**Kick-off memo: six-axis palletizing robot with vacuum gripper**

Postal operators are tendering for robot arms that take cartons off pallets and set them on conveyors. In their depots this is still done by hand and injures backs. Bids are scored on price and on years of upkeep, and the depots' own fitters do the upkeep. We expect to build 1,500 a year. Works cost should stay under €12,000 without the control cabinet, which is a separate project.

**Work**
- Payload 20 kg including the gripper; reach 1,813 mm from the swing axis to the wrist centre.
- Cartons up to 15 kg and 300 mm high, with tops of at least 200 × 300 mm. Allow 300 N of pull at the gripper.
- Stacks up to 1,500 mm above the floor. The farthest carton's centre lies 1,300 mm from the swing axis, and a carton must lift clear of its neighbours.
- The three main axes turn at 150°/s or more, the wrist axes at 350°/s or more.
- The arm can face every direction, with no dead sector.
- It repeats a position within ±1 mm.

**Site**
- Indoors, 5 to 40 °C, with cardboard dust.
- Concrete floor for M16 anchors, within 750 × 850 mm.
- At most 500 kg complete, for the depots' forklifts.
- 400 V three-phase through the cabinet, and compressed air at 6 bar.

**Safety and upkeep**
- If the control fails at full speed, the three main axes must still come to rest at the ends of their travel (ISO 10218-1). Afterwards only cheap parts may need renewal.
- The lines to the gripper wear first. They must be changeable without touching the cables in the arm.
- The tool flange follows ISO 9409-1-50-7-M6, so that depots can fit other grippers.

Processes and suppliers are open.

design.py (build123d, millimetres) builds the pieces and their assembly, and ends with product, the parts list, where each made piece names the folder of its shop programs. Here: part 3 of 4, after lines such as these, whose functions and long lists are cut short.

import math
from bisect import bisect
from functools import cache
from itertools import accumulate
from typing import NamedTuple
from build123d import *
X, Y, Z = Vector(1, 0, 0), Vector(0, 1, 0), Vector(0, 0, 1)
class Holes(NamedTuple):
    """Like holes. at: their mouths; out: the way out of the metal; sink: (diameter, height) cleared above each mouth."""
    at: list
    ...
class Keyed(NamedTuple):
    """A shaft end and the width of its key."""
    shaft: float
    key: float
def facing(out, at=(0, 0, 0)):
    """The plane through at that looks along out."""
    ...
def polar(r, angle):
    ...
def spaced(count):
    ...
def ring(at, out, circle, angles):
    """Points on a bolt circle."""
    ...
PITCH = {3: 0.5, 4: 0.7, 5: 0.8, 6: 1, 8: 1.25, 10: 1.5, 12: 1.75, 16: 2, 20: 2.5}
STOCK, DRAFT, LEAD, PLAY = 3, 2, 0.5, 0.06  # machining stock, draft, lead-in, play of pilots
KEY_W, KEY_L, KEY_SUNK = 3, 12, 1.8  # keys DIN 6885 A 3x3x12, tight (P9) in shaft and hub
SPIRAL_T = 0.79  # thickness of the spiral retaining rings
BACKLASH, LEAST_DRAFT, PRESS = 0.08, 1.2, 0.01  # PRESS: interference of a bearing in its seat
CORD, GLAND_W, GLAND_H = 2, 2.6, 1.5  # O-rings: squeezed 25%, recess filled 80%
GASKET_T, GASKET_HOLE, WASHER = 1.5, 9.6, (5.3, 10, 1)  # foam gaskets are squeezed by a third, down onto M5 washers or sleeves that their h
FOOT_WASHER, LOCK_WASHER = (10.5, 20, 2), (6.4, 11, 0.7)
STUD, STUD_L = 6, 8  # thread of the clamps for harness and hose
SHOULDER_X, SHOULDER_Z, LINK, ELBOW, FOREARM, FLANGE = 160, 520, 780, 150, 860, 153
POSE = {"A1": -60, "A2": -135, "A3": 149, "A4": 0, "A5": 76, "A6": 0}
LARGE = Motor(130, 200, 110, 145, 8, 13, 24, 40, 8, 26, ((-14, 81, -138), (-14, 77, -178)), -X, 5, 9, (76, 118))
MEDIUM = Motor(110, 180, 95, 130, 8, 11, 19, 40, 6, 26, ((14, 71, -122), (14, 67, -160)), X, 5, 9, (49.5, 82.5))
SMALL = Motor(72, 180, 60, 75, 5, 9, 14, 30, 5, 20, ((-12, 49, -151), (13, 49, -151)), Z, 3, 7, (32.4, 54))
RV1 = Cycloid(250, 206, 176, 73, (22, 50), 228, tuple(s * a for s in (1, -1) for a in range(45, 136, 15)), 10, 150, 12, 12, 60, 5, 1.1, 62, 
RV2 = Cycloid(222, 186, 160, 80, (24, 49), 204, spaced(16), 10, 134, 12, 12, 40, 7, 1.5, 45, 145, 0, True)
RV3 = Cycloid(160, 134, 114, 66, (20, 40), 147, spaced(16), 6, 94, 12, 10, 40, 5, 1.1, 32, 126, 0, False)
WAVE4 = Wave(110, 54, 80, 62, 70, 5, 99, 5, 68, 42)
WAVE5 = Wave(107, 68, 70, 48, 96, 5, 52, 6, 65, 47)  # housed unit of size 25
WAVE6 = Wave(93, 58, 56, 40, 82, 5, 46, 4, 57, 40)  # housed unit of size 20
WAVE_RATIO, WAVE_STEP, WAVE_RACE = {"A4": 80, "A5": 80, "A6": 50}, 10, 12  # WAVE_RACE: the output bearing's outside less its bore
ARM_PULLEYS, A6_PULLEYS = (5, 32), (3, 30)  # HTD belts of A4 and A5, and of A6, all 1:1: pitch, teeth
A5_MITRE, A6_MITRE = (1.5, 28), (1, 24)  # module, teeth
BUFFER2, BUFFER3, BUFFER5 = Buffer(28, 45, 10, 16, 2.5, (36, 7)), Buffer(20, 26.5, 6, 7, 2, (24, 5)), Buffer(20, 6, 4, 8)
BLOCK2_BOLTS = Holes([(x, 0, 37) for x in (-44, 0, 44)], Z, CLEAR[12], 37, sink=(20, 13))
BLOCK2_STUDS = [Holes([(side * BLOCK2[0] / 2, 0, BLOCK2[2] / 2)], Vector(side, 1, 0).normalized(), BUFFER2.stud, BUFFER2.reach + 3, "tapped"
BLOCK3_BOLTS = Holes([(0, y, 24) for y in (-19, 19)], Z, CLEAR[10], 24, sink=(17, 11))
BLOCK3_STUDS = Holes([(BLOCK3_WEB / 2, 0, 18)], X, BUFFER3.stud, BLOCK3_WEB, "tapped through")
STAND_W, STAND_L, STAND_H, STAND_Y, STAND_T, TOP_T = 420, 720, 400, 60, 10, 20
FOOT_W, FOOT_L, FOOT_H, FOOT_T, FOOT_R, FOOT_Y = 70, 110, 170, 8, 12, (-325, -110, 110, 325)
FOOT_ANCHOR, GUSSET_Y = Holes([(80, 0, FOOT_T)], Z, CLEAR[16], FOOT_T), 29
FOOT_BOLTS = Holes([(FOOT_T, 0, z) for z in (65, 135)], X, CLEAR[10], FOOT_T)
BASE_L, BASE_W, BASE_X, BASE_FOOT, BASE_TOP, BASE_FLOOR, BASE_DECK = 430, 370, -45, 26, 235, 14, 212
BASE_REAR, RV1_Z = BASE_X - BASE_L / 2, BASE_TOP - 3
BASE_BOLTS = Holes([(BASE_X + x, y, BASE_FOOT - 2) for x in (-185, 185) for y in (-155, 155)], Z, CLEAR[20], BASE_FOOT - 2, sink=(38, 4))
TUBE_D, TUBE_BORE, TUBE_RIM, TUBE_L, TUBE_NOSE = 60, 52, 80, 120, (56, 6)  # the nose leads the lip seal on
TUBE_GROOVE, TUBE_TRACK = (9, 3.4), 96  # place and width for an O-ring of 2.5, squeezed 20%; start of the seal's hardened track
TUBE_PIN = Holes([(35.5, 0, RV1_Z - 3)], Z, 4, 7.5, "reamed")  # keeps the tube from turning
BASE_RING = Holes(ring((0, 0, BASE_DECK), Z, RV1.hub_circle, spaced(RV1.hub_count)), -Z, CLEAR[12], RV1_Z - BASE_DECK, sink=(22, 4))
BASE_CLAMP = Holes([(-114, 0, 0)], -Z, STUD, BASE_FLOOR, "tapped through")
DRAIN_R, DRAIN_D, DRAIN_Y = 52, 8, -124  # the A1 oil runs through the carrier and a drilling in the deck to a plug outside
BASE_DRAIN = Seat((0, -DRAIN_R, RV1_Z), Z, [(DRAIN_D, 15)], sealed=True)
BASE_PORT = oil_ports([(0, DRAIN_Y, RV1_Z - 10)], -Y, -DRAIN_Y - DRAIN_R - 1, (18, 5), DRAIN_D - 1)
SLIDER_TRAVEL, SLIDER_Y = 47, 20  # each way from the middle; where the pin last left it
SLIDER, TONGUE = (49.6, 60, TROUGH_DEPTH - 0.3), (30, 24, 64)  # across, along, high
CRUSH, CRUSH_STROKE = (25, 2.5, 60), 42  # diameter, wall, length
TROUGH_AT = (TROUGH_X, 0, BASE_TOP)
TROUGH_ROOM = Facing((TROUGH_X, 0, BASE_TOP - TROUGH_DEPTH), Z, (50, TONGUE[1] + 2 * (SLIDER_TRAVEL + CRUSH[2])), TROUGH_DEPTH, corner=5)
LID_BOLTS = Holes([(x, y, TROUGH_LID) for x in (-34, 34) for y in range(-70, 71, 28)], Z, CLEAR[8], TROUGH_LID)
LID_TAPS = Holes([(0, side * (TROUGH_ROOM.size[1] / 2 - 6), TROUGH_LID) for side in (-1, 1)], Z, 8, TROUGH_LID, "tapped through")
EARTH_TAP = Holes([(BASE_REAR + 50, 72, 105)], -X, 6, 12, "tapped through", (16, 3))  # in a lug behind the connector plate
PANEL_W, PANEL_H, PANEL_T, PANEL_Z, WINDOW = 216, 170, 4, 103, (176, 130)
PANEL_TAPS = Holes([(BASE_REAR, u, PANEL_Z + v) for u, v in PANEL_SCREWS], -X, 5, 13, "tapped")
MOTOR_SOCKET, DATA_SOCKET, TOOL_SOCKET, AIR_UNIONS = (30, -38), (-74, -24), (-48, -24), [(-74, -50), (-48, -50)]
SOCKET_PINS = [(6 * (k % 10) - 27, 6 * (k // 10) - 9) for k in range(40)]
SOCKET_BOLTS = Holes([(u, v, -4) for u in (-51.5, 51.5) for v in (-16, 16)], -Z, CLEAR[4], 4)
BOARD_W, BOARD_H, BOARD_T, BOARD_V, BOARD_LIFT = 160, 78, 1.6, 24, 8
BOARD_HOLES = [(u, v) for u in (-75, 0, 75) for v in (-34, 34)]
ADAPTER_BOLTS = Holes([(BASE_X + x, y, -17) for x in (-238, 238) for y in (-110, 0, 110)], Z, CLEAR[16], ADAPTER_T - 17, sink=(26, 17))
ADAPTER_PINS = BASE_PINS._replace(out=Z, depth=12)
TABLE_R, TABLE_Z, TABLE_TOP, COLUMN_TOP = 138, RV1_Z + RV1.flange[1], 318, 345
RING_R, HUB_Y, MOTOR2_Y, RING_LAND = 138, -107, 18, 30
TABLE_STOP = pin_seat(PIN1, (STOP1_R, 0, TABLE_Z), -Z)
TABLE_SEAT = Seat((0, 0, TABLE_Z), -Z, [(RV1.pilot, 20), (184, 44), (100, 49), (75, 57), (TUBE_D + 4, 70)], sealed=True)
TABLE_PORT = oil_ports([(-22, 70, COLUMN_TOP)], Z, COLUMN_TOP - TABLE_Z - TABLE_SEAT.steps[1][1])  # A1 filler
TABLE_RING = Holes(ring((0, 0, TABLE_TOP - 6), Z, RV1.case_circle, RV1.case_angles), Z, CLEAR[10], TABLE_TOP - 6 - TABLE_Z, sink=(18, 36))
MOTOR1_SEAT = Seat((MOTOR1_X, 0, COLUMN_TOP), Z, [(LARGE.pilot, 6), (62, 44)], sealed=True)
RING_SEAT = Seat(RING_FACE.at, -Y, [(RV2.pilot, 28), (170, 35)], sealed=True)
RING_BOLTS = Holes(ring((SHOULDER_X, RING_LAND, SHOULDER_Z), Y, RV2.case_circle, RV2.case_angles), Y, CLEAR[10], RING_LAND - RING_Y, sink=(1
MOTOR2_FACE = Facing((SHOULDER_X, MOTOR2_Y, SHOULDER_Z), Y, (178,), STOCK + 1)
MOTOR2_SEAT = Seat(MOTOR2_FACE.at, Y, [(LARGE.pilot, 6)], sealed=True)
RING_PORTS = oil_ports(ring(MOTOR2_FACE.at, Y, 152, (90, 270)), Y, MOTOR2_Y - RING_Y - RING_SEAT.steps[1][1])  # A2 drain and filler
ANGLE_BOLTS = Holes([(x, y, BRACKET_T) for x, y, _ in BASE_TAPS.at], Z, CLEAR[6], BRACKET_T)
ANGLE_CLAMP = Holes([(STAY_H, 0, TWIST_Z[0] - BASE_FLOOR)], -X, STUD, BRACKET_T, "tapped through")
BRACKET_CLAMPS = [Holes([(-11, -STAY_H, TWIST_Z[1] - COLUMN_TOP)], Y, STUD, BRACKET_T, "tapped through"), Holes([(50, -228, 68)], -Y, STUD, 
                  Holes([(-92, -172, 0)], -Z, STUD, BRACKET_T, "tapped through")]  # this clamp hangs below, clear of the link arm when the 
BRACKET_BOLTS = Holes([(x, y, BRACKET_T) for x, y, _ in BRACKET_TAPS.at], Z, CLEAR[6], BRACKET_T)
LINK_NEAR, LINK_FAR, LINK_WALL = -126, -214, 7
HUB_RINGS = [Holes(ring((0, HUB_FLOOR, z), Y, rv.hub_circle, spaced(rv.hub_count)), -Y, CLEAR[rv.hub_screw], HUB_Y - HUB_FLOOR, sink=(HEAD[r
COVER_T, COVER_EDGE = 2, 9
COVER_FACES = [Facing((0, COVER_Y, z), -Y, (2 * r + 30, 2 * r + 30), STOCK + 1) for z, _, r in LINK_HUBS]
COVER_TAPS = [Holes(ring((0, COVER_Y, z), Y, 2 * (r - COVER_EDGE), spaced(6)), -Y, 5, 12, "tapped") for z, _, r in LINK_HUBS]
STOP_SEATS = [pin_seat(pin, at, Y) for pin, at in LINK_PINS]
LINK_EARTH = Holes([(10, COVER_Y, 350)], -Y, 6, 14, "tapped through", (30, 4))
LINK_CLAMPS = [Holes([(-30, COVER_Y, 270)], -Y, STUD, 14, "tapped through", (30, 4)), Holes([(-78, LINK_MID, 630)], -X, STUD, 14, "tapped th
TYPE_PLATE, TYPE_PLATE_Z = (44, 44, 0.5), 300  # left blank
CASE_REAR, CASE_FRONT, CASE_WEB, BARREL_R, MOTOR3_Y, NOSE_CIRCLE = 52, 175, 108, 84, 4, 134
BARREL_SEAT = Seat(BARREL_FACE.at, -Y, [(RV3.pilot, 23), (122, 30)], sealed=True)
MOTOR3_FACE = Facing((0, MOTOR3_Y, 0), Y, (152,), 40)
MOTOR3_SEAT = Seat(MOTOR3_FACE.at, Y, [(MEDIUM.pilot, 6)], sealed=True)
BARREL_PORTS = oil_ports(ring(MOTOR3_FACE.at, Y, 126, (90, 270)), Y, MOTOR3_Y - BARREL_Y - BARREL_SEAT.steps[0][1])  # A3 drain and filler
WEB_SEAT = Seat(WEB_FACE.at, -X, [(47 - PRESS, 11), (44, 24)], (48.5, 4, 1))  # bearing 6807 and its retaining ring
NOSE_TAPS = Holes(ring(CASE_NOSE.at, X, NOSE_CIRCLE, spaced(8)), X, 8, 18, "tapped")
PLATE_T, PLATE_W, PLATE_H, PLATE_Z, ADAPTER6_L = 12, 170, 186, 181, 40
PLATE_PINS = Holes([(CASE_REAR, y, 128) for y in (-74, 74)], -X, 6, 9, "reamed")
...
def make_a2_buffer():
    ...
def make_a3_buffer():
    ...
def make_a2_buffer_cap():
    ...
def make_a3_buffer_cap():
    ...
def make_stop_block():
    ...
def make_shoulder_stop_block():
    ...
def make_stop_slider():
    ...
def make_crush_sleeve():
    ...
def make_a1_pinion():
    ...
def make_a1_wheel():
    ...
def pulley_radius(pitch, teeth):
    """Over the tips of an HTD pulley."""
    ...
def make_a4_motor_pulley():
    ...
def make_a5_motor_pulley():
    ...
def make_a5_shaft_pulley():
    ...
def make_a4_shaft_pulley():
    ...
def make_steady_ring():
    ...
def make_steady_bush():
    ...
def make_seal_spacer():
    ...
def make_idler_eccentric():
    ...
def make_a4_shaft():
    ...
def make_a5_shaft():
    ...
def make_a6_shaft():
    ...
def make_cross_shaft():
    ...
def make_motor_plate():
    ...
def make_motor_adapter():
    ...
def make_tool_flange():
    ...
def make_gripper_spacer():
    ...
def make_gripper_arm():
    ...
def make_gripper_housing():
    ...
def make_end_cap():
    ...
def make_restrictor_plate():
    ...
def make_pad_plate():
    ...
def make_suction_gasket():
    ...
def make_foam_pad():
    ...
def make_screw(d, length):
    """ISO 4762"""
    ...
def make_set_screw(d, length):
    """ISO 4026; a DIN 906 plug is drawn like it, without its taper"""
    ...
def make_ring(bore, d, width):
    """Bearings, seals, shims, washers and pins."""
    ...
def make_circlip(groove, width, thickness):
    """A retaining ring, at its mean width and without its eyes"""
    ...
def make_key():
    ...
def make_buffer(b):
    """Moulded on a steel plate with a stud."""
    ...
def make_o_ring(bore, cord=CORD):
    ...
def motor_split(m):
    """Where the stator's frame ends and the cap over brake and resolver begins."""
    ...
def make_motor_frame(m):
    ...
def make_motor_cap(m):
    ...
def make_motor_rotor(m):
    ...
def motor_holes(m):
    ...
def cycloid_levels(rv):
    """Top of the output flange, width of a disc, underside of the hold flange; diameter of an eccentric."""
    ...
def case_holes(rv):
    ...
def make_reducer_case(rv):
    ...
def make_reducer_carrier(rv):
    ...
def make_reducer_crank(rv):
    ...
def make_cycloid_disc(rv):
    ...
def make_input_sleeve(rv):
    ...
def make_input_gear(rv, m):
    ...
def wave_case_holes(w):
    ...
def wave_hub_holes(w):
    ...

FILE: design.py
def make_circular_spline(w):
    race, cup = (w.hub + WAVE_RACE) / 2, w.hub / 2 - 3
    with BuildPart() as case:
        turn([(race, 3), (race + 2, 3), (race + 2, WAVE_STEP), (w.rim / 2, WAVE_STEP), (w.rim / 2, w.length), ((w.pilot - PLAY) / 2, w.length),
              ((w.pilot - PLAY) / 2, w.length + 4), (w.pilot / 2 - 3, w.length + 4), (w.pilot / 2 - 3, w.length), (7.04, w.length), (7.04, w.length - 6),
              (cup + 0.1, w.length - 6), (cup + 0.1, 14), (race, 14)])
        machine(wave_case_holes(w))
    return case.part


def make_flexspline(w):
    with BuildPart() as cup:
        sleeve(w.hub - PLAY, 0, 0, 13.9)
        sleeve(w.hub + 3, 0, 13.1, 13.9)
        sleeve(w.hub - 6, w.hub - 7.6, 13, w.length - 6.1)
        machine(wave_hub_holes(w))
    return cup.part


def make_wave_generator(w):
    with BuildPart() as cam:
        sleeve(w.hub - 7.8, 0, w.length - 14, w.length - 6.1)
        sleeve(14, 0, 14, w.shoulder)
        sleeve(END6.shaft, 0, w.shoulder, w.reach)
        machine(*WAVE_KEYS[w])
    return cam.part


HAT_TAPS = Holes(ring((0, 0, WAVE4.length), Z, WAVE4.case_circle, spaced(8)), Z, WAVE4.case_screw, 12, "tapped through")


def make_hat_spline():
    w = WAVE4
    with BuildPart() as case:
        turn([(30.1, 4), (39, 4), (39, 39), (w.rim / 2 - 1, 39), (w.rim / 2 - 1, w.length), ((w.pilot - PLAY) / 2, w.length), ((w.pilot - PLAY) / 2, w.length + 4),
              (21.04, w.length + 4), (21.04, 49), (30.1, 49)])
        machine(HAT_TAPS)
    return case.part


def make_hat_flexspline():
    w = WAVE4
    with BuildPart() as hat:
        turn([(21.04, -3), ((w.hub - PLAY) / 2, -3), ((w.hub - PLAY) / 2, 0), (w.rim / 2, 0), (w.rim / 2, 38), (45, 38), (45, 3), (30, 3), (30, 48), (29.2, 48), (29.2, 3), (21.04, 3)])
        machine(wave_hub_holes(w))
    return hat.part


def make_hollow_generator():
    with BuildPart() as cam:
        sleeve(42, SHAFT4_BORE + 3, -2, WAVE4.reach)
        sleeve(58.2, 40, 38, 48.9)
        sleeve(46, 40, 3.1, 6)
        keyed_bore(END4, WAVE4.shoulder, WAVE4.reach)
    return cam.part


def mitre_back(mitre):
    return mitre[0] * mitre[1] / 2 + 2


@cache
def make_mitre_gear(mitre, bore, hub, collar=0):
    """Apex at the origin, hub toward +z; a gear with a collar for a lip seal is pressed on. The Zerol teeth are drawn straight"""
    module, teeth = mitre
    pitch, back, half = module * teeth / 2, mitre_back(mitre), math.sqrt(0.5)
    cone, inner = pitch / half, 0.76
    heel = lambda r: (pitch + (r - cone) * half, pitch - (r - cone) * half)
    side = [polar(r, a) for r, a in flank(module, teeth / half, 0.12 * module)]
    side.insert(0, (cone - 1.6 * module, side[0][1]))
    tooth = [Vector(heel(u)[0], v, heel(u)[1]) for u, v in side + [(u, -v) for u, v in side[::-1]]]
    r, z = heel(cone - 1.25 * module)
    with BuildPart() as gear:
        turn([(0, inner * z - 0.1), (inner * r - 0.1, inner * z - 0.1), (r + 0.1, z + 0.1), (r - 0.5, back), (hub / 2, back), (hub / 2, back + 9), (0, back + 9)])
        with PolarLocations(0, teeth):
            add(Solid.make_loft([Wire.make_polygon([p * k for p in tooth]) for k in (inner, 1)], ruled=True))
        if collar:
            sleeve(NECK_SHIM[1], 0, back, collar)
        else:
            machine(set_hole(hub, bore.shaft, back + 4.5))
        keyed_bore(bore, 0, 60)
    return gear.part


def make_a6_pulley():
    """Toothed between two flanges, then the hub with its set screw."""
    (pitch, teeth), r, p = A6_PULLEYS, pulley_radius(*A6_PULLEYS), PULLEY6
    with BuildPart() as pulley:
        with BuildSketch():
            Circle(r)
            with PolarLocations(r - 0.1 * pitch, teeth):
                Circle(0.31 * pitch, mode=CUT)
        extrude(amount=PULLEY_W)
        sleeve(2 * r + 5, 0, BELT_W + 1.5, BELT_W + 2.5)
        sleeve(2 * r + 5, 0, 0, 0.5)
        sleeve(p.hub, 0, BELT_W, p.length)
        keyed_bore(p.bore, 0, p.length)
        machine(set_hole(p.hub, p.bore.shaft, p.screw_at))
    return pulley.part


def make_belt(pulleys, span):
    """The belt's back; its teeth lie in the pulleys' grooves"""
    inner, back = pulley_radius(*pulleys) + 0.03, 0.4 * pulleys[0]
    with BuildPart() as belt:
        extrude(lobe(inner + back, inner + back, span), BELT_W)
        extrude(lobe(inner, inner, span), BELT_W, mode=CUT)
    return belt.part


def make_a6_belt():
    """As the other belts, with one strand pressed in by the idler."""
    inner, back, (x, y) = pulley_radius(*A6_PULLEYS) + 0.03, 0.4 * A6_PULLEYS[0], IDLER
    apart = inner + back + 19 / 2 + 0.03
    angle = math.degrees(math.atan2(y, x) + math.acos(apart / math.hypot(x, y)))
    with BuildPart() as belt:
        for r, mode in ((inner + back, Mode.ADD), (inner, CUT)):
            (a, b), (c, d) = polar(r, angle), polar(apart - r, angle)
            with BuildSketch():
                with BuildLine():
                    ThreePointArc((a, b), (-r, 0), (0, -r))
                    Line((0, -r), (CROSS_X, -r))
                    ThreePointArc((CROSS_X, -r), (CROSS_X + r, 0), (CROSS_X - a, b))
                    Line((CROSS_X - a, b), (x + c, y - d))
                    ThreePointArc((x + c, y - d), (x, y - apart + r), (x - c, y - d))
                    Line((x - c, y - d), (a, b))
                make_face()
            extrude(amount=BELT_W, dir=Z, mode=mode)
    return belt.part


def jaws(count, z0, z1, mode=Mode.ADD):
    """Jaws of the coupling, each an eighth of a turn wide."""
    with BuildSketch(Plane.XY.offset(z0), mode=Mode.PRIVATE) as sectors:
        with PolarLocations(0, count):
            Polygon(polar(8.5, -22.5), polar(COUPLING_D, -22.5), polar(COUPLING_D, 22.5), polar(8.5, 22.5), align=None)
        Circle(COUPLING_D / 2, mode=Mode.INTERSECT)
    extrude(sectors.sketch, z1 - z0, Z, mode=mode)


def make_coupling_hub(end):
    with BuildPart() as hub:
        Cylinder(COUPLING_D / 2, COUPLING_HUB, align=UP)
        keyed_bore(end, 0, COUPLING_HUB)
        jaws(2, COUPLING_HUB, COUPLING_HUB + (COUPLING_GAP + SPIDER_T) / 2)
        machine(set_hole(COUPLING_D, end.shaft, COUPLING_HUB / 2))
    return hub.part


def make_coupling_spider():
    with BuildPart() as spider:
        sleeve(COUPLING_D - 0.5, 8, 0, SPIDER_T)
        jaws(4, 0, SPIDER_T, CUT)
        with Locations((0, 0, SPIDER_T / 2)), PolarLocations(12, 4, 45):  # pips keep the hubs apart
            Cylinder(1.5, COUPLING_GAP)
    return spider.part


@cache
def make_clamp(bore, height):
    """A hinged ring with a latch, on a stem with a steel stud; the bore lies along x."""
    r, (foot, stem) = bore / 2 + 5, (17, 15) if height > 40 else (14, 11)
    with BuildPart() as clamp:
        with BuildSketch():
            RegularPolygon(foot / 2, 6, major_radius=False)
        extrude(amount=4)
        sleeve(STUD, 0, -STUD_L, 0)
        sleeve(stem, 0, 0, height)
        block((-5, 5), (-6, 6), (height + 2, height + r + 4))
        turn([(0, -8), (r, -8, 2), (r, 8, 2), (0, 8)], facing(X, (0, 0, height)))
        sleeve(bore, 0, -8, 8, facing(X, (0, 0, height)), CUT)
    return clamp.part


def make_hose_saddle():
    """The lower half of a clamp: the hose slides in it, and lifts out when the wrist bends back."""
    bore, height = HOLDER
    with BuildPart() as saddle:
        add(make_clamp(bore + 8, height + 2))
        block((-10, 10), (-30, 30), (height - 6, 3 * height), CUT)
    return saddle.part


def make_motor_socket():
    with BuildPart() as socket:
        extrude(panel(113, 43, 4), -4)
        extrude(panel(93, 40, 5), -28)
        extrude(panel(78, 33, 3), 10)
        extrude(panel(84, 34, 3, Plane.XY.offset(-12)), -16, mode=CUT)
        with Locations((0, 0, -12)), Locations(*SOCKET_PINS):
            Cylinder(1.25, 20)
        with Locations((0, 0, -12)), GridLocations(72, 0, 2, 1):  # the earth contacts make first and break last
            Box(1.5, 8, 28)
        block((-38, 38), (13.5, 16.5), (10, 14))  # shield frame
        with Locations((0, 0, -17)), GridLocations(44, 0, 2, 1):  # pegs for the locking levers
            Cylinder(2.5, 50, rotation=(90, 0, 0))
        machine(SOCKET_BOLTS)
    return socket.part


@cache
def make_bulkhead(d, bore):
    """A round socket or air union through the connector plate."""
    with BuildPart() as socket:
        with BuildSketch():
            RegularPolygon(d / 2 + 1.5, 6, major_radius=False)
        extrude(amount=-4)
        sleeve(12, 0, -15, 0)
        sleeve(d, 0, 0, 12)
        sleeve(8, 0, -15, -6, mode=CUT)
        if bore:
            sleeve(bore, 0, -15, 12, mode=CUT)
    return socket.part


@cache
def make_bulkhead_nut(d):
    with BuildPart() as nut:
        with BuildSketch():
            RegularPolygon(d / 2 + 1.5, 6, major_radius=False)
            Circle(d / 2, mode=CUT)
        extrude(amount=4)
    return nut.part


def make_ejector():
    w, length, h = EJECTOR
    with BuildPart() as ejector:
        extrude(outline([(-w / 2, 0), (w / 2, 0), (w / 2, 30, 6), (w / 2 - 22, h, 6), (-w / 2, h, 4)], Plane.XZ), length / 2, both=True)
        extrude(panel(w, length + 32, 5), 6)
        turn([(0, 0), (13, 0), (13, 30, 5), (0, 30)], facing(Z, SILENCER))
        sleeve(28, 0, 0, 8, facing(Y, (0, length / 2, 36)))  # vacuum gauge
        for at in (*EJECTOR_AIR, EJECTOR_PLUG):
            sleeve(14, 0, 0, 12, facing(X, at))
        sleeve(16, 0, -90, 70, facing(Y, (SILENCER[0], 0, EJECTOR_AIR[0][2])), CUT)  # nozzle chamber
        sleeve(EJECTOR_SEAL + 2 * GLAND_W, EJECTOR_SEAL, 0, GLAND_H, mode=CUT)
        machine(Holes([(0, 0, 0)], -Z, VACUUM_PORT.d, 54), Holes(EJECTOR_AIR, -X, 5, 26), Holes([Vector(SILENCER) + Z * 30], Z, 10, 46), EJECTOR_BOLTS)
    return ejector.part


# ---------------------------------------------------------------- places

def on(frame, out, at, spin=0):
    """The place of a piece whose z points along out, in a link's frame."""
    return frame * facing(out, at).location * Rot(0, 0, spin)


def mouths(frame, holes, lift=0):
    return [on(frame, holes.out, Vector(p) + holes.out * lift) for p in holes.at]


def point(frame, at=(0, 0, 0)):
    return [round(v, 4) for v in (frame * Pos(Vector(at))).position]


def heading(frame, way=Z):
    return [round(v, 7) for v in ((frame * Pos(Vector(way))).position - frame.position).normalized()]


def along_arm(x, out=X, spin=0):
    return on(HOUSING, out, (x, 0, ELBOW), spin)


def clamp_place(frame, holes, along):
    return [frame * Plane(p, along, holes.out).location for p in holes.at]


def o_ring(frame, seat):
    return on(frame, seat.out, seat.at) * Pos(0, 0, -GLAND_H / 2) * make_o_ring(seat.steps[0][0])


def set_screw(hub, z, end):
    return on(hub, Y, (0, end.shaft / 2 + 5, z))


def key_places(shaft, seats):
    return [shaft * Plane((Vector(s.a) + Vector(s.b)) / 2, Z, s.out).location for s in seats]


FEET = [STAND * Rot(0, 0, a) * Pos(STAND_W / 2, y, 0) for a in (0, 180) for y in FOOT_Y]
ANGLE, BRACKET, RAIL, SOCKET = BASE * Pos(0, 0, BASE_FLOOR), COLUMN * Pos(0, 0, COLUMN_TOP), WRIST * Pos(0, 0, RAIL_Z), PANEL * Pos(*MOTOR_SOCKET)
TUBE, GRIP_ARM, PAD = along_arm(CASE_FRONT), TOOL * Pos(0, 0, GRIP_TOP), GRIPPER * Pos(0, 0, -GRIP_H - RESTRICTOR_T - PAD_T - 2 * WASHER[2])
PAD_JOINTS, SQUEEZE = [GRIPPER * Pos(0, 0, -GRIP_H - WASHER[2]), PAD * Pos(0, 0, PAD_T)], (WASHER[2] - GASKET_T) / 2
BOARD, EJECTOR_FRAME = PANEL * Pos(0, BOARD_V, PANEL_T + BOARD_LIFT), GRIPPER * Pos(*EJECTOR_AT)

# Cycloidal reducers: size, place of the carrier, turn of the case against it
REDUCERS = {"A1": (RV1, on(BASE, Z, (0, 0, RV1_Z)), POSE["A1"]),
            "A2": (RV2, on(ARM, Y, (0, HUB_Y, 0)), -POSE["A2"] - 90),
            "A3": (RV3, on(ARM, Y, (0, HUB_Y, LINK)), POSE["A3"] - 90)}
CARRIER = {axis: at for axis, (_, at, _) in REDUCERS.items()}
CASE = {axis: at * Rot(0, 0, angle) for axis, (_, at, angle) in REDUCERS.items()}
CRANKS = {axis: [at * Pos(*polar(rv.cranks, a)) * Rot(0, 0, rv.pins * angle) for a in (0, 120, 240)] for axis, (rv, at, angle) in REDUCERS.items()}
DISCS = {axis: [at * Pos(*polar(rv.throw, rv.pins * angle + 180 * k), cycloid_levels(rv)[0] + 0.3 + k * (cycloid_levels(rv)[1] + 0.4)) * Rot(0, 0, 180 * k) for k in (0, 1)]
         for axis, (rv, at, angle) in REDUCERS.items()}
RACES = {axis: [CASE[axis] * Pos(0, 0, z) for z in (cycloid_levels(rv)[0] - 9, cycloid_levels(rv)[2])] for axis, (rv, _, _) in REDUCERS.items()}
UNIT = {"A4": along_arm(WAVE4_X, -X), "A5": on(WRIST, Y, (0, -HEAD_Y - WAVE5.length, 0)), "A6": on(SWIVEL, -X, (NOSE_X + WAVE6.length, 0, 0))}

MOTOR = {"A1": on(COLUMN, -Z, MOTOR1_SEAT.at, 180), "A2": on(COLUMN, -Y, MOTOR2_FACE.at), "A3": on(HOUSING, -Y, MOTOR3_FACE.at),
         "A4": on(HOUSING, X, WRIST_MOTORS[0], -90), "A5": on(HOUSING, X, WRIST_MOTORS[1]), "A6": along_arm(PLATE_X - ADAPTER6_L, X, -90)}
LARGES, MEDIUMS, SMALLS = ([MOTOR[a] for a in axes] for axes in (("A1", "A2"), ("A3",), ("A4", "A5", "A6")))

BLOCKS = [COLUMN * BLOCK2_AT.location, HOUSING * BLOCK3_AT.location]
BUFFERS2 = [p for stud in BLOCK2_STUDS for p in mouths(BLOCKS[0], stud)]
BUFFERS3 = [p for a in (0, 180) for p in mouths(BLOCKS[1] * Rot(0, 0, a), BLOCK3_STUDS)]
BUFFERS5 = [p for tap in NECK_TAPS for p in mouths(WRIST, tap)]
SLIDER_AT, LID, DRESS = BASE * Pos(TROUGH_ROOM.at), BASE * Pos(TROUGH_AT), on(HOUSING, X, (PLATE_X - PANEL_T, 0, 0))
UNIONS = [PANEL * Pos(*at) for at in AIR_UNIONS] + [DRESS * Pos(*at) for at in DRESS_UNIONS]

OIL_PLUGS = [p for frame, (thread, _) in ((BASE, BASE_PORT), (COLUMN, TABLE_PORT), (COLUMN, RING_PORTS), (HOUSING, BARREL_PORTS), (WRIST, HEAD_PORT), (SWIVEL, SWIVEL_PORT))
             for p in mouths(frame, thread)]

BELT_SPAN, BELT_ANGLE = math.hypot(MOTOR_Z - ELBOW, MOTOR_Y), math.degrees(math.atan2(MOTOR_Z - ELBOW, MOTOR_Y))
BELTS = [on(HOUSING, X, (PULLEY4_X + 1.5, MOTOR_Y, MOTOR_Z), 180 + BELT_ANGLE), on(HOUSING, X, (PULLEY5_X + 1.5, -MOTOR_Y, MOTOR_Z), -BELT_ANGLE)]
IDLER_AT = on(SWIVEL, Y, (0, SPIGOT_Y, 0)) * Pos(*IDLER)
ROTOR1 = on(COLUMN, -Z, MOTOR1_SEAT.at)
PINION1_AT = ROTOR1 * Pos(0, 0, COLUMN_TOP - WHEEL1_Z + 1) * Rot(180, 0, 0)
DRIVER4_AT, DRIVER5_AT = (MOTOR[axis] * Pos(0, 0, x + PULLEY_W + 1 - PLATE_X) * Rot(180, 0, 0) for axis, x in (("A4", PULLEY4_X), ("A5", PULLEY5_X)))
GAP5, GAP6 = 180 / A5_MITRE[1], 180 / A6_MITRE[1]  # a tooth of one gear meets a gap of the other
TUBE_SPIN = -8 * GAP5  # the set screws of both tubes' pulleys face a window
SHAFT4_AT, SHAFT5_AT, PULLEY4_AT = (along_arm(x, X, TUBE_SPIN) for x in (SHAFT4[0], SHAFT5[0], PULLEY4_X))
WHEEL1_AT, SHAFT6_AT, APEX, STEADY_AT = COLUMN * Pos(0, 0, WHEEL1_Z), along_arm(SHAFT6[0], X, 180), on(WRIST, -X, (0, 0, 0), 180), along_arm(WAVE4_X + WRIST_SEAT.steps[0][1])
STEADY_BEARING = STEADY_AT * Pos(0, 0, STEADY_SEAT.groove[1])
MOTOR_HUB, SHAFT_HUB = along_arm(COUPLING_X - 2 * COUPLING_HUB - COUPLING_GAP, X, -90), along_arm(COUPLING_X, -X, 180)
MITRE5_AT, MITRE6_AT = on(WRIST, -Y, (0, 0, 0), GAP5), on(SWIVEL, X, (CROSS_X, 0, 0), GAP6)
INPUT5_AT, INPUT6_AT = UNIT["A5"] * Rot(0, 0, -GAP5), UNIT["A6"] * Rot(0, 0, -GAP6)
CROSS = [on(WRIST, Y, (0, 0, 0), GAP6 - 90), on(SWIVEL, Y, (CROSS_X, 0, 0), -90)]
MITRE5_HUB, MITRE6_HUB, SET5, SET6 = 22, 19, mitre_back(A5_MITRE) + 4.5, mitre_back(A6_MITRE) + 4.5
SET_SCREWS = [  # body, place
    ("A1 rotor", set_screw(PINION1_AT, PINION1[3], LARGE)), ("A4 rotor", set_screw(DRIVER4_AT, DRIVER4.screw_at, SMALL)),
    ("A5 rotor", set_screw(DRIVER5_AT, DRIVER5.screw_at, SMALL)), ("A4 shaft", set_screw(PULLEY4_AT, PULLEY4.screw_at, END4)),
    ("A5 shaft", set_screw(SHAFT5_AT, PULLEY5.screw_at, END5)), ("A6 shaft", set_screw(SHAFT_HUB, COUPLING_HUB / 2, END6)),
    ("A6 shaft", set_screw(MOTOR_HUB, COUPLING_HUB / 2, SMALL)), ("A6 shaft", set_screw(APEX, SET6, END6)),
    ("A5 input", set_screw(MITRE5_AT, SET5, END6)), ("A6 input", set_screw(MITRE6_AT, SET6, END6)),
    ("upper cross shaft", set_screw(CROSS[0], SET6, END6)), ("lower cross shaft", set_screw(CROSS[1], SET6, END6)),
    ("upper cross shaft", set_screw(CROSS[0], PULLEY_Y + PULLEY6.screw_at, END6)), ("lower cross shaft", set_screw(CROSS[1], PULLEY_Y + PULLEY6.screw_at, END6)),
    *(("A5 shaft", at) for tap in BUSH_TAPS for at in mouths(SHAFT5_AT, tap, 5 - (END5.shaft - BUSH_GROOVE[0]) / 2))]
KEYS = [(body, at) for body, shaft, seats in (("A4 shaft", SHAFT4_AT, SHAFT4_KEYS), ("A5 shaft", SHAFT5_AT, SHAFT5_KEYS), ("A6 shaft", SHAFT6_AT, SHAFT6_KEYS),
                                              ("upper cross shaft", CROSS[0], CROSS_KEYS), ("lower cross shaft", CROSS[1], CROSS_KEYS),
                                              ("A5 input", INPUT5_AT, WAVE_KEYS[WAVE5]), ("A6 input", INPUT6_AT, WAVE_KEYS[WAVE6])) for at in key_places(shaft, seats)]
SHIMS = [(body, at * Pos(0, 0, mitre_back(mitre) + 9)) for body, at, mitre in (
    ("upper cross shaft", CROSS[0], A6_MITRE), ("lower cross shaft", CROSS[1], A6_MITRE), ("A6 shaft", APEX, A6_MITRE),
    ("A6 input", MITRE6_AT, A6_MITRE), ("A5 input", MITRE5_AT, A5_MITRE))] + [("A6 shaft", along_arm(COUPLING_X))]

CLAMPS = [*clamp_place(BRACKET, BRACKET_CLAMPS[1], (1, 0, 1)), *clamp_place(ARM, LINK_CLAMPS[0], (-0.3, 0, 1)), *clamp_place(ARM, LINK_CLAMPS[1], (-0.3, -0.05, 1)),
          *clamp_place(BRACKET, BRACKET_CLAMPS[2], (1, -1, 0))]
FLOOR_CLAMPS = [BASE * Pos(*BASE_CLAMP.at[0][:2], BASE_FLOOR)]
STAYS = [*clamp_place(BRACKET, BRACKET_CLAMPS[0], Z), *clamp_place(ANGLE, ANGLE_CLAMP, Z)]
ARM_STAYS = clamp_place(HOUSING, CASE_CLAMPS[0], (-0.4, 1, 0))
HOSE_STAYS = clamp_place(HOUSING, CASE_CLAMPS[1], (1, 1.2, -1))
RAIL_HOLDER, SADDLE = clamp_place(RAIL, RAIL_CLAMPS, X)
HOLDERS = [RAIL_HOLDER, *clamp_place(SWIVEL, CHEEK_CLAMP, (1, 0, -1)), *clamp_place(GRIP_ARM, ARM_CLAMP, X)]

# Screws are of class 12.9; on or in aluminium (castings A356-T6) they are tightened only as class 8.8, which presses 200 to 250 MPa under the head.
# They, the set screws and the studs go in with anaerobic thread locker, which also seals the threads that run through a wall.
SCREWS = {  # ISO 4762: body, thread, length, places
    "Foot screw": ("base", 10, 20, [p for foot in FEET for p in mouths(foot, FOOT_BOLTS, FOOT_WASHER[2])]),
    "Adapter screw": ("base", 16, 30, mouths(BASE, ADAPTER_BOLTS)),
    "Base bolt": ("base", 20, 50, mouths(BASE, BASE_BOLTS)),
    "Connector plate screw": ("base", 5, 16, mouths(BASE, PANEL_TAPS, WASHER[2] + PANEL_T)),
    "Earth screw": ("base", 6, 12, mouths(BASE, EARTH_TAP, LOCK_WASHER[2] + 1)),  # over the lock washer and the cable lug
    "Socket screw": ("base", 4, 8, mouths(SOCKET, SOCKET_BOLTS)),
    "Board screw": ("base", 3, 6, [BOARD * Pos(u, v, BOARD_T) for u, v in BOARD_HOLES]),
    "A1 carrier screw": ("base", 12, 35, mouths(BASE, BASE_RING)),
    "Angle screw": ("base", 6, 16, mouths(ANGLE, ANGLE_BOLTS)),
    "Lid screw": ("base", 8, 25, mouths(LID, LID_BOLTS)),
    "A1 case screw": ("column", 10, 50, mouths(COLUMN, TABLE_RING)),
    "A1 wheel screw": ("A1 input", 5, 16, mouths(WHEEL1_AT, WHEEL1_HOLES)),
    "A1 motor screw": ("column", 8, 25, mouths(MOTOR["A1"], motor_holes(LARGE))),
    "Bracket screw": ("column", 6, 14, mouths(BRACKET, BRACKET_BOLTS)),
    "A2 case screw": ("column", 10, 110, mouths(COLUMN, RING_BOLTS)),
    "A2 stop screw": ("column", 12, 55, mouths(BLOCKS[0], BLOCK2_BOLTS)),
    "A2 motor screw": ("column", 8, 25, mouths(MOTOR["A2"], motor_holes(LARGE))),
    "A2 carrier screw": ("link arm", 12, 45, mouths(ARM, HUB_RINGS[0])),
    "A3 carrier screw": ("link arm", 10, 40, mouths(ARM, HUB_RINGS[1])),
    "Hub cover screw": ("link arm", 5, 10, [p for taps in COVER_TAPS for p in mouths(ARM, taps, COVER_T)]),
    "Bonding screw": ("link arm", 6, 12, mouths(ARM, LINK_EARTH, LOCK_WASHER[2] + 1)),
    "A3 case screw": ("arm", 6, 35, mouths(CASE["A3"], case_holes(RV3))),
    "A3 stop screw": ("arm", 10, 50, mouths(BLOCKS[1], BLOCK3_BOLTS)),
    "A3 motor screw": ("arm", 8, 25, mouths(MOTOR["A3"], motor_holes(MEDIUM))),
    "Motor plate screw": ("arm", 6, 25, mouths(HOUSING, PLATE_HOLES[1])),
    "Wrist motor screw": ("arm", 5, 20, [p for at in SMALLS[:2] for p in mouths(at, motor_holes(SMALL), WASHER[2])]),
    "A6 motor screw": ("arm", 5, 60, mouths(MOTOR["A6"], motor_holes(SMALL), WASHER[2])),
    "Hatch screw": ("arm", 4, 8, [p for taps in HATCH_TAPS for p in mouths(HOUSING, taps, COVER_T)]),
    "Dress plate screw": ("arm", 5, 14, mouths(HOUSING, PLATE_HOLES[3], PANEL_T)),
    "Forearm screw": ("arm", 8, 30, mouths(HOUSING, NOSE_TAPS, FOREARM_FLANGE)),
    "A4 case screw": ("arm", 5, 20, mouths(TUBE, FOREARM_RING)),
    "A4 output screw": ("wrist", 5, 20, mouths(UNIT["A4"], wave_hub_holes(WAVE4), WRIST_RING.depth)),
    "Rail screw": ("wrist", 6, 16, mouths(RAIL, RAIL_BOLTS)),
    "A5 case screw": ("wrist", 5, 50, mouths(UNIT["A5"], wave_case_holes(WAVE5))),
    "A5 output screw": ("swivel", 6, 16, mouths(SWIVEL, CHEEK_RING)),
    "Cheek screw": ("swivel", CHEEK_TAPS.d, 25, mouths(SWIVEL, CHEEK_BOLTS)),
    "Idler screw": ("swivel", 4, 25, mouths(IDLER_AT, IDLER_HOLE)),
    "Belt cover screw": ("swivel", 4, 16, mouths(SWIVEL, BELT_COVER_BOLTS)),
    "A6 case screw": ("swivel", 5, 40, mouths(UNIT["A6"], wave_case_holes(WAVE6))),
    "Flange screw": ("flange", 4, 16, mouths(TOOL, TOOL_BOLTS)),
    "Tool screw": ("flange", 6, 30, mouths(TOOL, TOOL_TAPS, SPACER_T + ARM_T)),
    "Gripper screw": ("flange", 6, 20, mouths(GRIP_ARM, ARM_BOLTS)),
    "Ejector screw": ("flange", 5, 16, mouths(GRIPPER, EJECTOR_TAPS, EJECTOR_BOLTS.depth)),
    "End cap screw": ("flange", 5, 16, [p for taps in CAP_TAPS for p in mouths(GRIPPER, taps, CAP_T)]),
    "Pad screw": ("flange", 5, 30, mouths(PAD, PAD_BOLTS)),
}


def screws(name):
    _, d, length, places = SCREWS[name]
    return [at * make_screw(d, length) for at in places]


def each(places, part, z=0):
    return [at * Pos(0, 0, z) * part for at in places]


def make_stator(m):
    return make_ring(*m.stator, -motor_split(m) - 28)


def make_brake(m):
    return make_ring(m.shaft + 0.2, 0.7 * m.flange, round(0.2 * m.length))


def make_resolver(m):
    return make_ring(m.shaft + 0.6, 2 * m.shaft + 8, 22)


def motor_bearings(places, m):
    return [at * Pos(0, 0, z) * make_ring(m.shaft + 0.04, 2 * m.shaft + 4, 10) for at in places for z in (-12, motor_split(m) + 2)]


if __name__ == "__main__":
    assembly = Compound(children=[
        *each([STAND * Rot(0, 0, a) * facing(X, (STAND_W / 2 - STAND_T, 0, 0)).location for a in (0, 180)], make_pedestal_side()),  # Pedestal side
        *each([on(STAND, -Y, (0, y + STAND_T / 2, 0)) for y in (-345, 345)], make_pedestal_end()),  # Pedestal end
        STAND * Pos(0, 0, STAND_H) * make_pedestal_top(),  # Pedestal top-1
        *each(FEET, make_foot_angle()),  # Foot angle
        *each([on(foot, -Y, (FOOT_T, GUSSET_Y, FOOT_T)) for foot in FEET], make_foot_gusset()),  # Foot gusset
        *each([p for foot in FEET for p in mouths(foot, FOOT_BOLTS)], make_ring(*FOOT_WASHER)),  # Foot washer
        BASE * make_adapter_plate(),  # Adapter plate-1
        *each(mouths(BASE, ADAPTER_PINS, -12), make_ring(0, 12, 24)),  # Base pin
        BASE * make_base(),  # Base-1
        PANEL * make_connector_plate(),  # Connector plate-1
        PANEL * Pos(0, 0, PANEL_T + SQUEEZE) * make_connector_gasket(),  # Connector gasket-1
        *each(mouths(BASE, PANEL_TAPS), make_ring(*WASHER)),  # Connector washer
        *each(mouths(BASE, EARTH_TAP) + mouths(ARM, LINK_EARTH), make_ring(*LOCK_WASHER)),  # Earth lock washer
        *each([PANEL * Pos(u, v + BOARD_V) for u, v in BOARD_HOLES], make_ring(3, 4.2, PANEL_T + BOARD_LIFT)),  # Standoff
        BOARD * make_resolver_board(),  # Resolver board-1
        SOCKET * make_motor_socket(),  # Motor socket-1
        PANEL * Pos(*DATA_SOCKET) * make_bulkhead(16, 0),  # Data socket-1
        PANEL * Pos(*TOOL_SOCKET) * make_bulkhead(16, 0),  # Tool socket-1
        *each([PANEL * Pos(*DATA_SOCKET), PANEL * Pos(*TOOL_SOCKET), DRESS * Pos(*DRESS_SOCKET)], make_bulkhead_nut(16), PANEL_T),  # Socket nut
        *each(UNIONS, make_bulkhead(14, 5)),  # Air union
        *each(UNIONS, make_bulkhead_nut(14), PANEL_T),  # Union nut
        BASE * Pos(0, 0, RV1_Z - 3) * make_cable_tube(),  # Cable tube-1
        BASE * Pos(0, 0, RV1_Z - 3 + TUBE_GROOVE[0] + TUBE_GROOVE[1] / 2) * make_o_ring(TUBE_D, 2.5),  # Tube O-ring-1
        *each(mouths(BASE, TUBE_PIN, -TUBE_PIN.depth), make_ring(0, 4, 10)),  # Tube pin
        o_ring(BASE, BASE_DRAIN),  # Drain O-ring-1
        SLIDER_AT * Pos(0, SLIDER_Y) * make_stop_slider(),  # Stop slider-1
        *each([on(SLIDER_AT, Y * side, (0, 0, CRUSH[0] / 2)) for side in (-1, 1)], make_crush_sleeve(), TONGUE[1] / 2 + SLIDER_TRAVEL),  # Crush sleeve
        LID * make_trough_lid(),  # Trough lid-1
        *each(mouths(LID, LID_TAPS), make_set_screw(8, 20)),  # Sleeve screw
        o_ring(COLUMN, TABLE_SEAT),  # A1 case O-ring-1
        o_ring(COLUMN, RING_SEAT),  # A2 case O-ring-1
        o_ring(HOUSING, BARREL_SEAT),  # A3 case O-ring-1
        *[o_ring(COLUMN, seat) for seat in (MOTOR1_SEAT, MOTOR2_SEAT)],  # Main motor O-ring
        o_ring(HOUSING, MOTOR3_SEAT),  # Elbow motor O-ring-1
        CASE["A1"] * make_reducer_case(RV1),  # A1 reducer case-1
        CARRIER["A1"] * make_reducer_carrier(RV1),  # A1 reducer carrier-1
        *each(CRANKS["A1"], make_reducer_crank(RV1)),  # A1 crank
        *each(DISCS["A1"], make_cycloid_disc(RV1)),  # A1 cycloid disc
        *each(RACES["A1"], make_ring(RV1.hub, RV1.hub + 12, 9)),  # A1 main bearing
        CASE["A1"] * Pos(0, 0, 4) * make_ring(RV1.hub, RV1.hub + 12, 6),  # A1 lip seal-1
        CASE["A2"] * make_reducer_case(RV2),  # A2 reducer case-1
        CARRIER["A2"] * make_reducer_carrier(RV2),  # A2 reducer carrier-1
        *each(CRANKS["A2"], make_reducer_crank(RV2)),  # A2 crank
        *each(DISCS["A2"], make_cycloid_disc(RV2)),  # A2 cycloid disc
        *each(RACES["A2"], make_ring(RV2.hub, RV2.hub + 12, 9)),  # A2 main bearing
        CASE["A2"] * Pos(0, 0, 4) * make_ring(RV2.hub, RV2.hub + 12, 6),  # A2 lip seal-1
        CASE["A3"] * make_reducer_case(RV3),  # A3 reducer case-1
        CARRIER["A3"] * make_reducer_carrier(RV3),  # A3 reducer carrier-1
        *each(CRANKS["A3"], make_reducer_crank(RV3)),  # A3 crank
        *each(DISCS["A3"], make_cycloid_disc(RV3)),  # A3 cycloid disc
        *each(RACES["A3"], make_ring(RV3.hub, RV3.hub + 12, 9)),  # A3 main bearing
        CASE["A3"] * Pos(0, 0, 4) * make_ring(RV3.hub, RV3.hub + 12, 6),  # A3 lip seal-1
        CASE["A1"] * make_input_sleeve(RV1),  # A1 input gear-1
        CASE["A2"] * make_input_gear(RV2, LARGE),  # A2 input gear-1
        CASE["A3"] * make_input_gear(RV3, MEDIUM),  # A3 input gear-1
        *each(LARGES, make_motor_frame(LARGE)),  # Main motor frame
        *each(LARGES, make_motor_cap(LARGE)),  # Main motor cap
        *each(LARGES, make_stator(LARGE), motor_split(LARGE) + 14),  # Main motor stator
        *each([ROTOR1, MOTOR["A2"]], make_motor_rotor(LARGE)),  # Main motor rotor
        *motor_bearings(LARGES, LARGE),  # Main motor bearing
        *each(LARGES, make_brake(LARGE), motor_split(LARGE) - round(0.2 * LARGE.length)),  # Main motor brake
        *each(LARGES, make_resolver(LARGE), 5 - LARGE.length),  # Main motor resolver
        *each(MEDIUMS, make_motor_frame(MEDIUM)),  # Elbow motor frame
        *each(MEDIUMS, make_motor_cap(MEDIUM)),  # Elbow motor cap
        *each(MEDIUMS, make_stator(MEDIUM), motor_split(MEDIUM) + 14),  # Elbow motor stator
        *each(MEDIUMS, make_motor_rotor(MEDIUM)),  # Elbow motor rotor
        *motor_bearings(MEDIUMS, MEDIUM),  # Elbow motor bearing
        *each(MEDIUMS, make_brake(MEDIUM), motor_split(MEDIUM) - round(0.2 * MEDIUM.length)),  # Elbow motor brake
        *each(MEDIUMS, make_resolver(MEDIUM), 5 - MEDIUM.length),  # Elbow motor resolver
        *each(SMALLS, make_motor_frame(SMALL)),  # Wrist motor frame
        *each(SMALLS, make_motor_cap(SMALL)),  # Wrist motor cap
        *each(SMALLS, make_stator(SMALL), motor_split(SMALL) + 14),  # Wrist motor stator
        *each(SMALLS, make_motor_rotor(SMALL)),  # Wrist motor rotor
        *motor_bearings(SMALLS, SMALL),  # Wrist motor bearing
        *each(SMALLS, make_brake(SMALL), motor_split(SMALL) - round(0.2 * SMALL.length)),  # Wrist motor brake
        *each(SMALLS, make_resolver(SMALL), 5 - SMALL.length),  # Wrist motor resolver
        WHEEL1_AT * make_a1_wheel(),  # A1 wheel-1
        PINION1_AT * make_a1_pinion(),  # A1 pinion-1
        COLUMN * make_column(),  # Column-1
        COLUMN * Pos(0, 0, TABLE_Z + TABLE_SEAT.steps[2][1]) * make_ring(TUBE_D, 75, 8),  # Tube seal-1
        BRACKET * make_harness_bracket(),  # Harness bracket-1
        ANGLE * make_harness_angle(),  # Harness angle-1
        *each(OIL_PLUGS, make_set_screw(10, 8)),  # Oil plug
        BLOCKS[0] * make_shoulder_stop_block(),  # Shoulder stop block-1
        *each(mouths(COLUMN, BLOCK2_PINS, -BLOCK2_PINS.depth), make_ring(0, 16, 50)),  # A2 stop dowel
        *each(BUFFERS2, make_a2_buffer()),  # A2 buffer
        *each(BUFFERS2, make_a2_buffer_cap(), BUFFER2.length),  # A2 buffer cap
        BLOCKS[1] * make_stop_block(),  # Stop block-1
        *each(mouths(HOUSING, BLOCK3_PINS, -BLOCK3_PINS.depth), make_ring(0, 12, 24)),  # A3 stop dowel
        *each(BUFFERS3, make_a3_buffer()),  # A3 buffer
        *each(BUFFERS3, make_a3_buffer_cap(), BUFFER3.length),  # A3 buffer cap
        *each(BUFFERS5, make_buffer(BUFFER5)),  # A5 buffer
        ARM * make_link_arm(),  # Link arm-1
        on(ARM, Y, STOP_SEATS[0].at) * make_shoulder_stop_pin(),  # Shoulder stop pin-1
        on(ARM, Y, STOP_SEATS[1].at) * make_elbow_stop_pin(),  # Elbow stop pin-1
        on(COLUMN, -Z, TABLE_STOP.at) * make_stop_pin(),  # Stop pin-1
        on(ARM, Y, (0, LINK_NEAR, TYPE_PLATE_Z)) * make_type_plate(),  # Type plate-1
        on(ARM, -Y, COVER_FACES[0].at) * make_shoulder_cover(),  # Shoulder cover-1
        on(ARM, -Y, COVER_FACES[1].at) * make_elbow_cover(),  # Elbow cover-1
        HOUSING * make_arm_housing(),  # Arm housing-1
        HOUSING * make_motor_plate(),  # Motor plate-1
        *each([on(HOUSING, face.out, face.at) for face in HATCH_FACES], make_hatch_cover()),  # Hatch cover
        DRESS * make_dress_plate(),  # Dress plate-1

        DRESS * Pos(*DRESS_SOCKET) * make_bulkhead(16, 0),  # Dress socket-1
        MOTOR["A6"] * make_motor_adapter(),  # Motor adapter-1
        *each(mouths(HOUSING, PLATE_PINS, -9) + mouths(SWIVEL, CHEEK_PIN, -11), make_ring(0, 6, 20)),  # Dowel
        TUBE * make_forearm(),  # Forearm-1
        *each([p for at in SMALLS for p in mouths(at, motor_holes(SMALL))], make_ring(*WASHER)),  # Motor washer
        DRIVER4_AT * make_a4_motor_pulley(),  # A4 motor pulley-1
        PULLEY4_AT * make_a4_shaft_pulley(),  # A4 shaft pulley-1
        SHAFT4_AT * make_a4_shaft(),  # A4 shaft-1
        SHAFT5_AT * make_a5_shaft(),  # A5 shaft-1
        SHAFT6_AT * make_a6_shaft(),  # A6 shaft-1
        *each([at for _, at in KEYS], make_key()),  # Key
        *each([at for _, at in SHIMS], make_ring(*SHIM)),  # Shim
        along_arm(BEARING4_X) * make_ring(*BEARING4),  # A4 shaft bearing-1
        along_arm(BEARING4_X, -X) * make_circlip(WEB_SEAT.groove[0], 3, SPIRAL_T),  # Web circlip-1
        *each([along_arm(PULLEY4_X - 1), APEX * Pos(0, 0, NECK_Z), STEADY_BEARING], make_ring(*BEARING5)),  # A5 shaft bearing
        STEADY_AT * make_steady_ring(),  # Steady ring-1
        *each([APEX * Pos(0, 0, NECK_Z), STEADY_BEARING], make_circlip(CLIP5[0], 2.5, SPIRAL_T), -SPIRAL_T),  # Neck circlip
        APEX * Pos(0, 0, NECK_Z + BEARING5[2]) * make_circlip(SHAFT5_GROOVE[0] + 3, 1.5, 1.2),  # Shaft circlip-1
        APEX * Pos(0, 0, NECK_Z - NECK_SHIM[2]) * make_ring(*NECK_SHIM),  # Neck shim-1
        APEX * Pos(0, 0, NECK_Z - 7) * make_ring(NECK_SHIM[1], BEARING5[1], 4),  # Neck seal-1
        *each([along_arm(SHAFT5[0]), along_arm(SHAFT5[1], -X)], make_ring(*BEARING6)),  # A6 shaft bearing
        along_arm(BUSH_X + BUSH_L / 2) * make_steady_bush(),  # Steady bush-1
        along_arm(BUSH_X + BUSH_L / 2, -X) * make_ring(*STEADY6),  # A6 steady bearing-1
        along_arm(SHAFT5[1] - BEARING6[2] - 1, -X) * make_ring(END6.shaft, SHAFT5_BORE, 3),  # A6 shaft seal-1
        DRIVER5_AT * make_a5_motor_pulley(),  # A5 motor pulley-1
        SHAFT5_AT * make_a5_shaft_pulley(),  # A5 shaft pulley-1
        *each(BELTS, make_belt(ARM_PULLEYS, BELT_SPAN)),  # Arm belt
        MOTOR_HUB * make_coupling_hub(SMALL),  # Coupling motor hub-1
        SHAFT_HUB * Pos(0, 0, COUPLING_HUB + (COUPLING_GAP - SPIDER_T) / 2) * make_coupling_spider(),  # Coupling spider-1
        SHAFT_HUB * make_coupling_hub(END6),  # Coupling shaft hub-1
        UNIT["A4"] * make_hat_spline(),  # A4 circular spline-1
        UNIT["A4"] * make_hat_flexspline(),  # A4 flexspline-1
        UNIT["A4"] * Rot(0, 0, -TUBE_SPIN) * make_hollow_generator(),  # A4 wave generator-1
        *each([UNIT["A4"] * Pos(0, 0, z) for z in (5, 21)], make_ring(78, 90 - PLAY, 12)),  # A4 crossed roller bearing
        UNIT["A4"] * Pos(0, 0, 34) * make_ring(78, 90 - PLAY, 4),  # A4 lip seal-1
        WRIST * make_wrist_housing(),  # Wrist housing-1
        on(WRIST, X, (HEAD_R - 14, 0, 0)) * make_ring(0, 47, 7),  # Sealing cap-1
        APEX * Rot(0, 0, 180 - TUBE_SPIN) * make_mitre_gear(A5_MITRE, Keyed(END5.shaft - 2 * PRESS, KEY_W), 35, NECK_Z - NECK_SHIM[2]),  # A5 driving mitre-1
        MITRE5_AT * make_mitre_gear(A5_MITRE, END6, MITRE5_HUB),  # A5 driven mitre-1
        *each([APEX, *CROSS, MITRE6_AT], make_mitre_gear(A6_MITRE, END6, MITRE6_HUB)),  # A6 mitre
        *each(CROSS, make_cross_shaft()),  # Cross shaft
        *each([at * Pos(0, 0, z) for at in CROSS for z in (CROSS_COLLAR[0] - 5, CROSS_COLLAR[1])], make_ring(*BEARING6)),  # Cross shaft bearing
        *each(CROSS, make_ring(COLLAR_D, BEARING6[1], 3), CROSS_COLLAR[0] + SEAL_SPACER[2]),  # Cross shaft seal
        *each([at * Pos(0, 0, z) for at in CROSS for z in (0, SEAL_SPACER[2] + 3)], make_seal_spacer(), CROSS_COLLAR[0]),  # Seal spacer
        *each(CROSS, make_circlip(CROSS_SEAT.groove[0], 1.5, 1), CROSS_COLLAR[1] + 5),  # Cross shaft circlip
        *each(CROSS, make_a6_pulley(), PULLEY_Y),  # A6 pulley
        on(SWIVEL, Y, (0, PULLEY_Y + 1, 0)) * make_a6_belt(),  # A6 belt-1
        IDLER_AT * make_idler_eccentric(),  # Idler eccentric-1
        *each([IDLER_AT, IDLER_AT * Pos(0, 0, 5)], make_ring(*BEARING6), IDLER_FOOT),  # Idler bearing
        on(WRIST, Y, HEAD_NEAR[1].at) * make_ring(40, 52, 7),  # Support bearing-1
        UNIT["A5"] * make_circular_spline(WAVE5),  # A5 circular spline-1
        UNIT["A5"] * Rot(0, 0, POSE["A5"]) * make_flexspline(WAVE5),  # A5 flexspline-1
        INPUT5_AT * make_wave_generator(WAVE5),  # A5 wave generator-1
        UNIT["A5"] * Pos(0, 0, 6) * make_ring(WAVE5.hub, WAVE5.hub + WAVE_RACE, 7),  # A5 crossed roller bearing-1
        UNIT["A5"] * Pos(0, 0, 3) * make_ring(WAVE5.hub, WAVE5.hub + WAVE_RACE, 3),  # A5 lip seal-1
        SWIVEL * make_swivel_housing(),  # Swivel housing-1
        SWIVEL * make_swivel_cheek(),  # Swivel cheek-1
        SWIVEL * make_belt_cover(),  # Belt cover-1
        UNIT["A6"] * make_circular_spline(WAVE6),  # A6 circular spline-1
        UNIT["A6"] * make_flexspline(WAVE6),  # A6 flexspline-1
        INPUT6_AT * make_wave_generator(WAVE6),  # A6 wave generator-1
        UNIT["A6"] * Pos(0, 0, 6) * make_ring(WAVE6.hub, WAVE6.hub + WAVE_RACE, 7),  # A6 crossed roller bearing-1
        UNIT["A6"] * Pos(0, 0, 3) * make_ring(WAVE6.hub, WAVE6.hub + WAVE_RACE, 3),  # A6 lip seal-1
        TOOL * make_tool_flange(),  # Tool flange-1
        TOOL * Pos(TOOL_CIRCLE / 2, 0, -17) * make_ring(0, 6, 24),  # Tool pin-1
        TOOL * make_gripper_spacer(),  # Gripper spacer-1
        GRIP_ARM * make_gripper_arm(),  # Gripper arm-1
        GRIPPER * make_gripper_housing(),  # Gripper housing-1
        *each([GRIPPER * Rot(0, 0, a) * facing(-Y).location for a in (180, 0)], make_end_cap(), GRIP_BODY / 2),  # End cap
        *each(PAD_JOINTS, make_suction_gasket(), SQUEEZE),  # Suction gasket
        *each([PAD * Pos(*p) for p in PAD_SCREWS], make_ring(*PAD_SLEEVE), PAD_T),  # Pad sleeve
        PAD * Pos(0, 0, PAD_T + WASHER[2]) * make_restrictor_plate(),  # Restrictor plate-1
        PAD * make_pad_plate(),  # Pad plate-1
        PAD * Pos(0, 0, -FOAM_T) * make_foam_pad(),  # Foam pad-1
        EJECTOR_FRAME * make_ejector(),  # Ejector-1
        EJECTOR_FRAME * Pos(0, 0, GLAND_H / 2) * make_o_ring(EJECTOR_SEAL),  # Ejector O-ring-1
        RAIL * make_hose_rail(),  # Hose rail-1
        *each(CLAMPS, make_clamp(*CLAMP)),  # Harness clamp
        *each(FLOOR_CLAMPS, make_clamp(*FLOOR_CLAMP)),  # Base clamp
        *each(STAYS, make_clamp(*STAY)),  # Harness stay
        *each(ARM_STAYS, make_clamp(*ARM_STAY)),  # Arm stay
        *each(HOSE_STAYS, make_clamp(*HOSE_STAY)),  # Hose stay
        *each(HOLDERS, make_clamp(*HOLDER)),  # Hose holder
        SADDLE * make_hose_saddle(),  # Hose saddle-1
        *each([at for _, at in SET_SCREWS], make_set_screw(4, 5)),  # Set screw
        *screws("Foot screw"),  # Foot screw
        *screws("Adapter screw"),  # Adapter screw
        *screws("Base bolt"),  # Base bolt
        *screws("Connector plate screw"),  # Connector plate screw
        *screws("Earth screw"),  # Earth screw
        *screws("Socket screw"),  # Socket screw
        *screws("Board screw"),  # Board screw
        *screws("A1 carrier screw"),  # A1 carrier screw
        *screws("Angle screw"),  # Angle screw
        *screws("Lid screw"),  # Lid screw
        *screws("A1 case screw"),  # A1 case screw
        *screws("A1 wheel screw"),  # A1 wheel screw
        *screws("A1 motor screw"),  # A1 motor screw
        *screws("Bracket screw"),  # Bracket screw
        *screws("A2 case screw"),  # A2 case screw
        *screws("A2 stop screw"),  # A2 stop screw
        *screws("A2 motor screw"),  # A2 motor screw
        *screws("A2 carrier screw"),  # A2 carrier screw
        *screws("A3 carrier screw"),  # A3 carrier screw
        *screws("Hub cover screw"),  # Hub cover screw
        *screws("Bonding screw"),  # Bonding screw
        *screws("A3 case screw"),  # A3 case screw
        *screws("A3 stop screw"),  # A3 stop screw
        *screws("A3 motor screw"),  # A3 motor screw
        *screws("Motor plate screw"),  # Motor plate screw
        *screws("Wrist motor screw"),  # Wrist motor screw
        *screws("A6 motor screw"),  # A6 motor screw
        *screws("Hatch screw"),  # Hatch screw
        *screws("Dress plate screw"),  # Dress plate screw
        *screws("Forearm screw"),  # Forearm screw
        *screws("A4 case screw"),  # A4 case screw
        *screws("A4 output screw"),  # A4 output screw
        *screws("Rail screw"),  # Rail screw
        *screws("A5 case screw"),  # A5 case screw
        *screws("A5 output screw"),  # A5 output screw
        *screws("Cheek screw"),  # Cheek screw
        *screws("Idler screw"),  # Idler screw
        *screws("Belt cover screw"),  # Belt cover screw
        *screws("A6 case screw"),  # A6 case screw
        *screws("Flange screw"),  # Flange screw
        *screws("Tool screw"),  # Tool screw
        *screws("Gripper screw"),  # Gripper screw
        *screws("Ejector screw"),  # Ejector screw
        *screws("End cap screw"),  # End cap screw
        *screws("Pad screw"),  # Pad screw
    ])

    # ------------------------------------------------------------ pieces

    ORANGE, DARK, PALE, BLACK, STEEL, ALU = "#ee7f1b paint", "#3b3e41 paint", "#c9cbc2 paint", "#17181a paint", "steel", "aluminium"
    IRON, A356, S235, AL6061, GEAR_STEEL = "ductile iron", "aluminium A356", "mild steel S235", "aluminium 6061-T6", "alloy steel 42CrMo4"
    COUPLING = "backlash-free jaw coupling size 14, 12.5 N m, bores 14 and 10 with keyways"

    def many(name, count=1, first=1):
        return [f"{name}-{k}" for k in range(first, first + count)]

    def tapped(*patterns):
        return [{"male": False, "d": h.d, "pitch": h.pitch, "from": list(p), "to": list(Vector(p) - h.out * h.depth)} for h in patterns if "tapped" in h.kind for p in h.at]

    def thread(male, d, z0, z1, pitch=None):
        return [{"male": male, "d": d, "pitch": pitch or PITCH[d], "from": [0, 0, z0], "to": [0, 0, z1]}]

    def bought(name, finish, grams, threads=(), material="steel", **more):
        return {"bought": name, "finish": finish, "material": material, "grams": grams, "threads": list(threads), **more}

    pieces = {name: {"folder": name.lower().replace(" ", "_"), "material": material, "finish": finish} for names, material, finish in (
        (["Pedestal side", "Pedestal end", "Pedestal top"], S235, PALE),
        (["Foot angle", "Foot gusset"], S235, "#3d3136 paint"),
        (["Adapter plate"], S235, DARK),
        (["Trough lid"], "structural steel S355", DARK),
        (["Base"], IRON, DARK),
        (["Column", "Link arm"], IRON, ORANGE),
        (["Arm housing", "Forearm", "Wrist housing", "Swivel housing", "Swivel cheek", "Belt cover"], A356, ORANGE),
        (["Shoulder cover", "Elbow cover", "Motor plate"], AL6061, ORANGE),
        (["Hatch cover"], AL6061, BLACK),
        (["Type plate"], "aluminium 5052-H32", ALU),
        (["Connector plate", "Dress plate", "Motor adapter", "Hose rail", "Gripper arm"], AL6061, "black anodised aluminium"),
        (["Gripper spacer", "End cap", "Pad plate", "Steady ring"], AL6061, ALU),
        (["Gripper housing", "Crush sleeve", "A2 buffer", "A3 buffer"], "aluminium 6063-T6", ALU),
        (["Harness bracket", "Harness angle"], S235, BLACK),
        (["A1 wheel", "A1 pinion", "Cross shaft"], GEAR_STEEL, STEEL),
        (["Stop pin", "Stop block", "Shoulder stop pin", "Shoulder stop block", "Elbow stop pin", "Stop slider", "A2 buffer cap", "A3 buffer cap"], GEAR_STEEL, "blackened steel"),
        (["A4 shaft", "A5 shaft", "A6 shaft", "Cable tube"], "steel C45", STEEL),
        (["Tool flange", "A4 motor pulley", "A4 shaft pulley", "A5 motor pulley", "A5 shaft pulley", "Idler eccentric"], "steel C45", "blackened steel"),
        (["Seal spacer"], "free-cutting steel 11SMnPb30", STEEL),
        (["Steady bush"], "cold-heading steel C10C", STEEL),
        (["Restrictor plate"], "acetal (POM)", "black plastic"),
        (["Foam pad", "Suction gasket", "Connector gasket"], "foam", "black foam"),
        (["Resolver board"], "FR4", "green plastic")) for name in names}
    pieces |= {name: {"bought": f"ISO4762 M{d}x{length}", "finish": "blackened steel"} for name, (_, d, length, _) in SCREWS.items()}
    pieces |= {name: {"bought": size} for name, size in {
        "Base pin": "ISO2338 12x24", "Dowel": "ISO2338 6x20", "Tool pin": "ISO2338 6x24", "Standoff": "STANDOFF M3x12", "Sleeve screw": "ISO4026 M8x20", "Set screw": "ISO4026 M4x5",
        "Tube pin": "ISO2338 4x10", "A2 stop dowel": "ISO2338 16x50", "A3 stop dowel": "ISO2338 12x24",
        "Connector washer": "ISO7089 M5", "Motor washer": "ISO7089 M5", "Foot washer": "ISO7089 M10", "Tube O-ring": f"ORING {TUBE_D}x2.5",
        **{f"{name} O-ring": f"ORING {bore}x{CORD}" for name, bore in (
            ("A1 case", RV1.pilot), ("A2 case", RV2.pilot), ("A3 case", RV3.pilot), ("Main motor", LARGE.pilot), ("Elbow motor", MEDIUM.pilot), ("Ejector", EJECTOR_SEAL), ("Drain", DRAIN_D))},
        "A5 shaft bearing": "BEARING 6805", "A6 shaft bearing": "BEARING 6800", "Cross shaft bearing": "BEARING 6800", "Idler bearing": "BEARING 6800"}.items()}  # all bearings sealed, 2RS
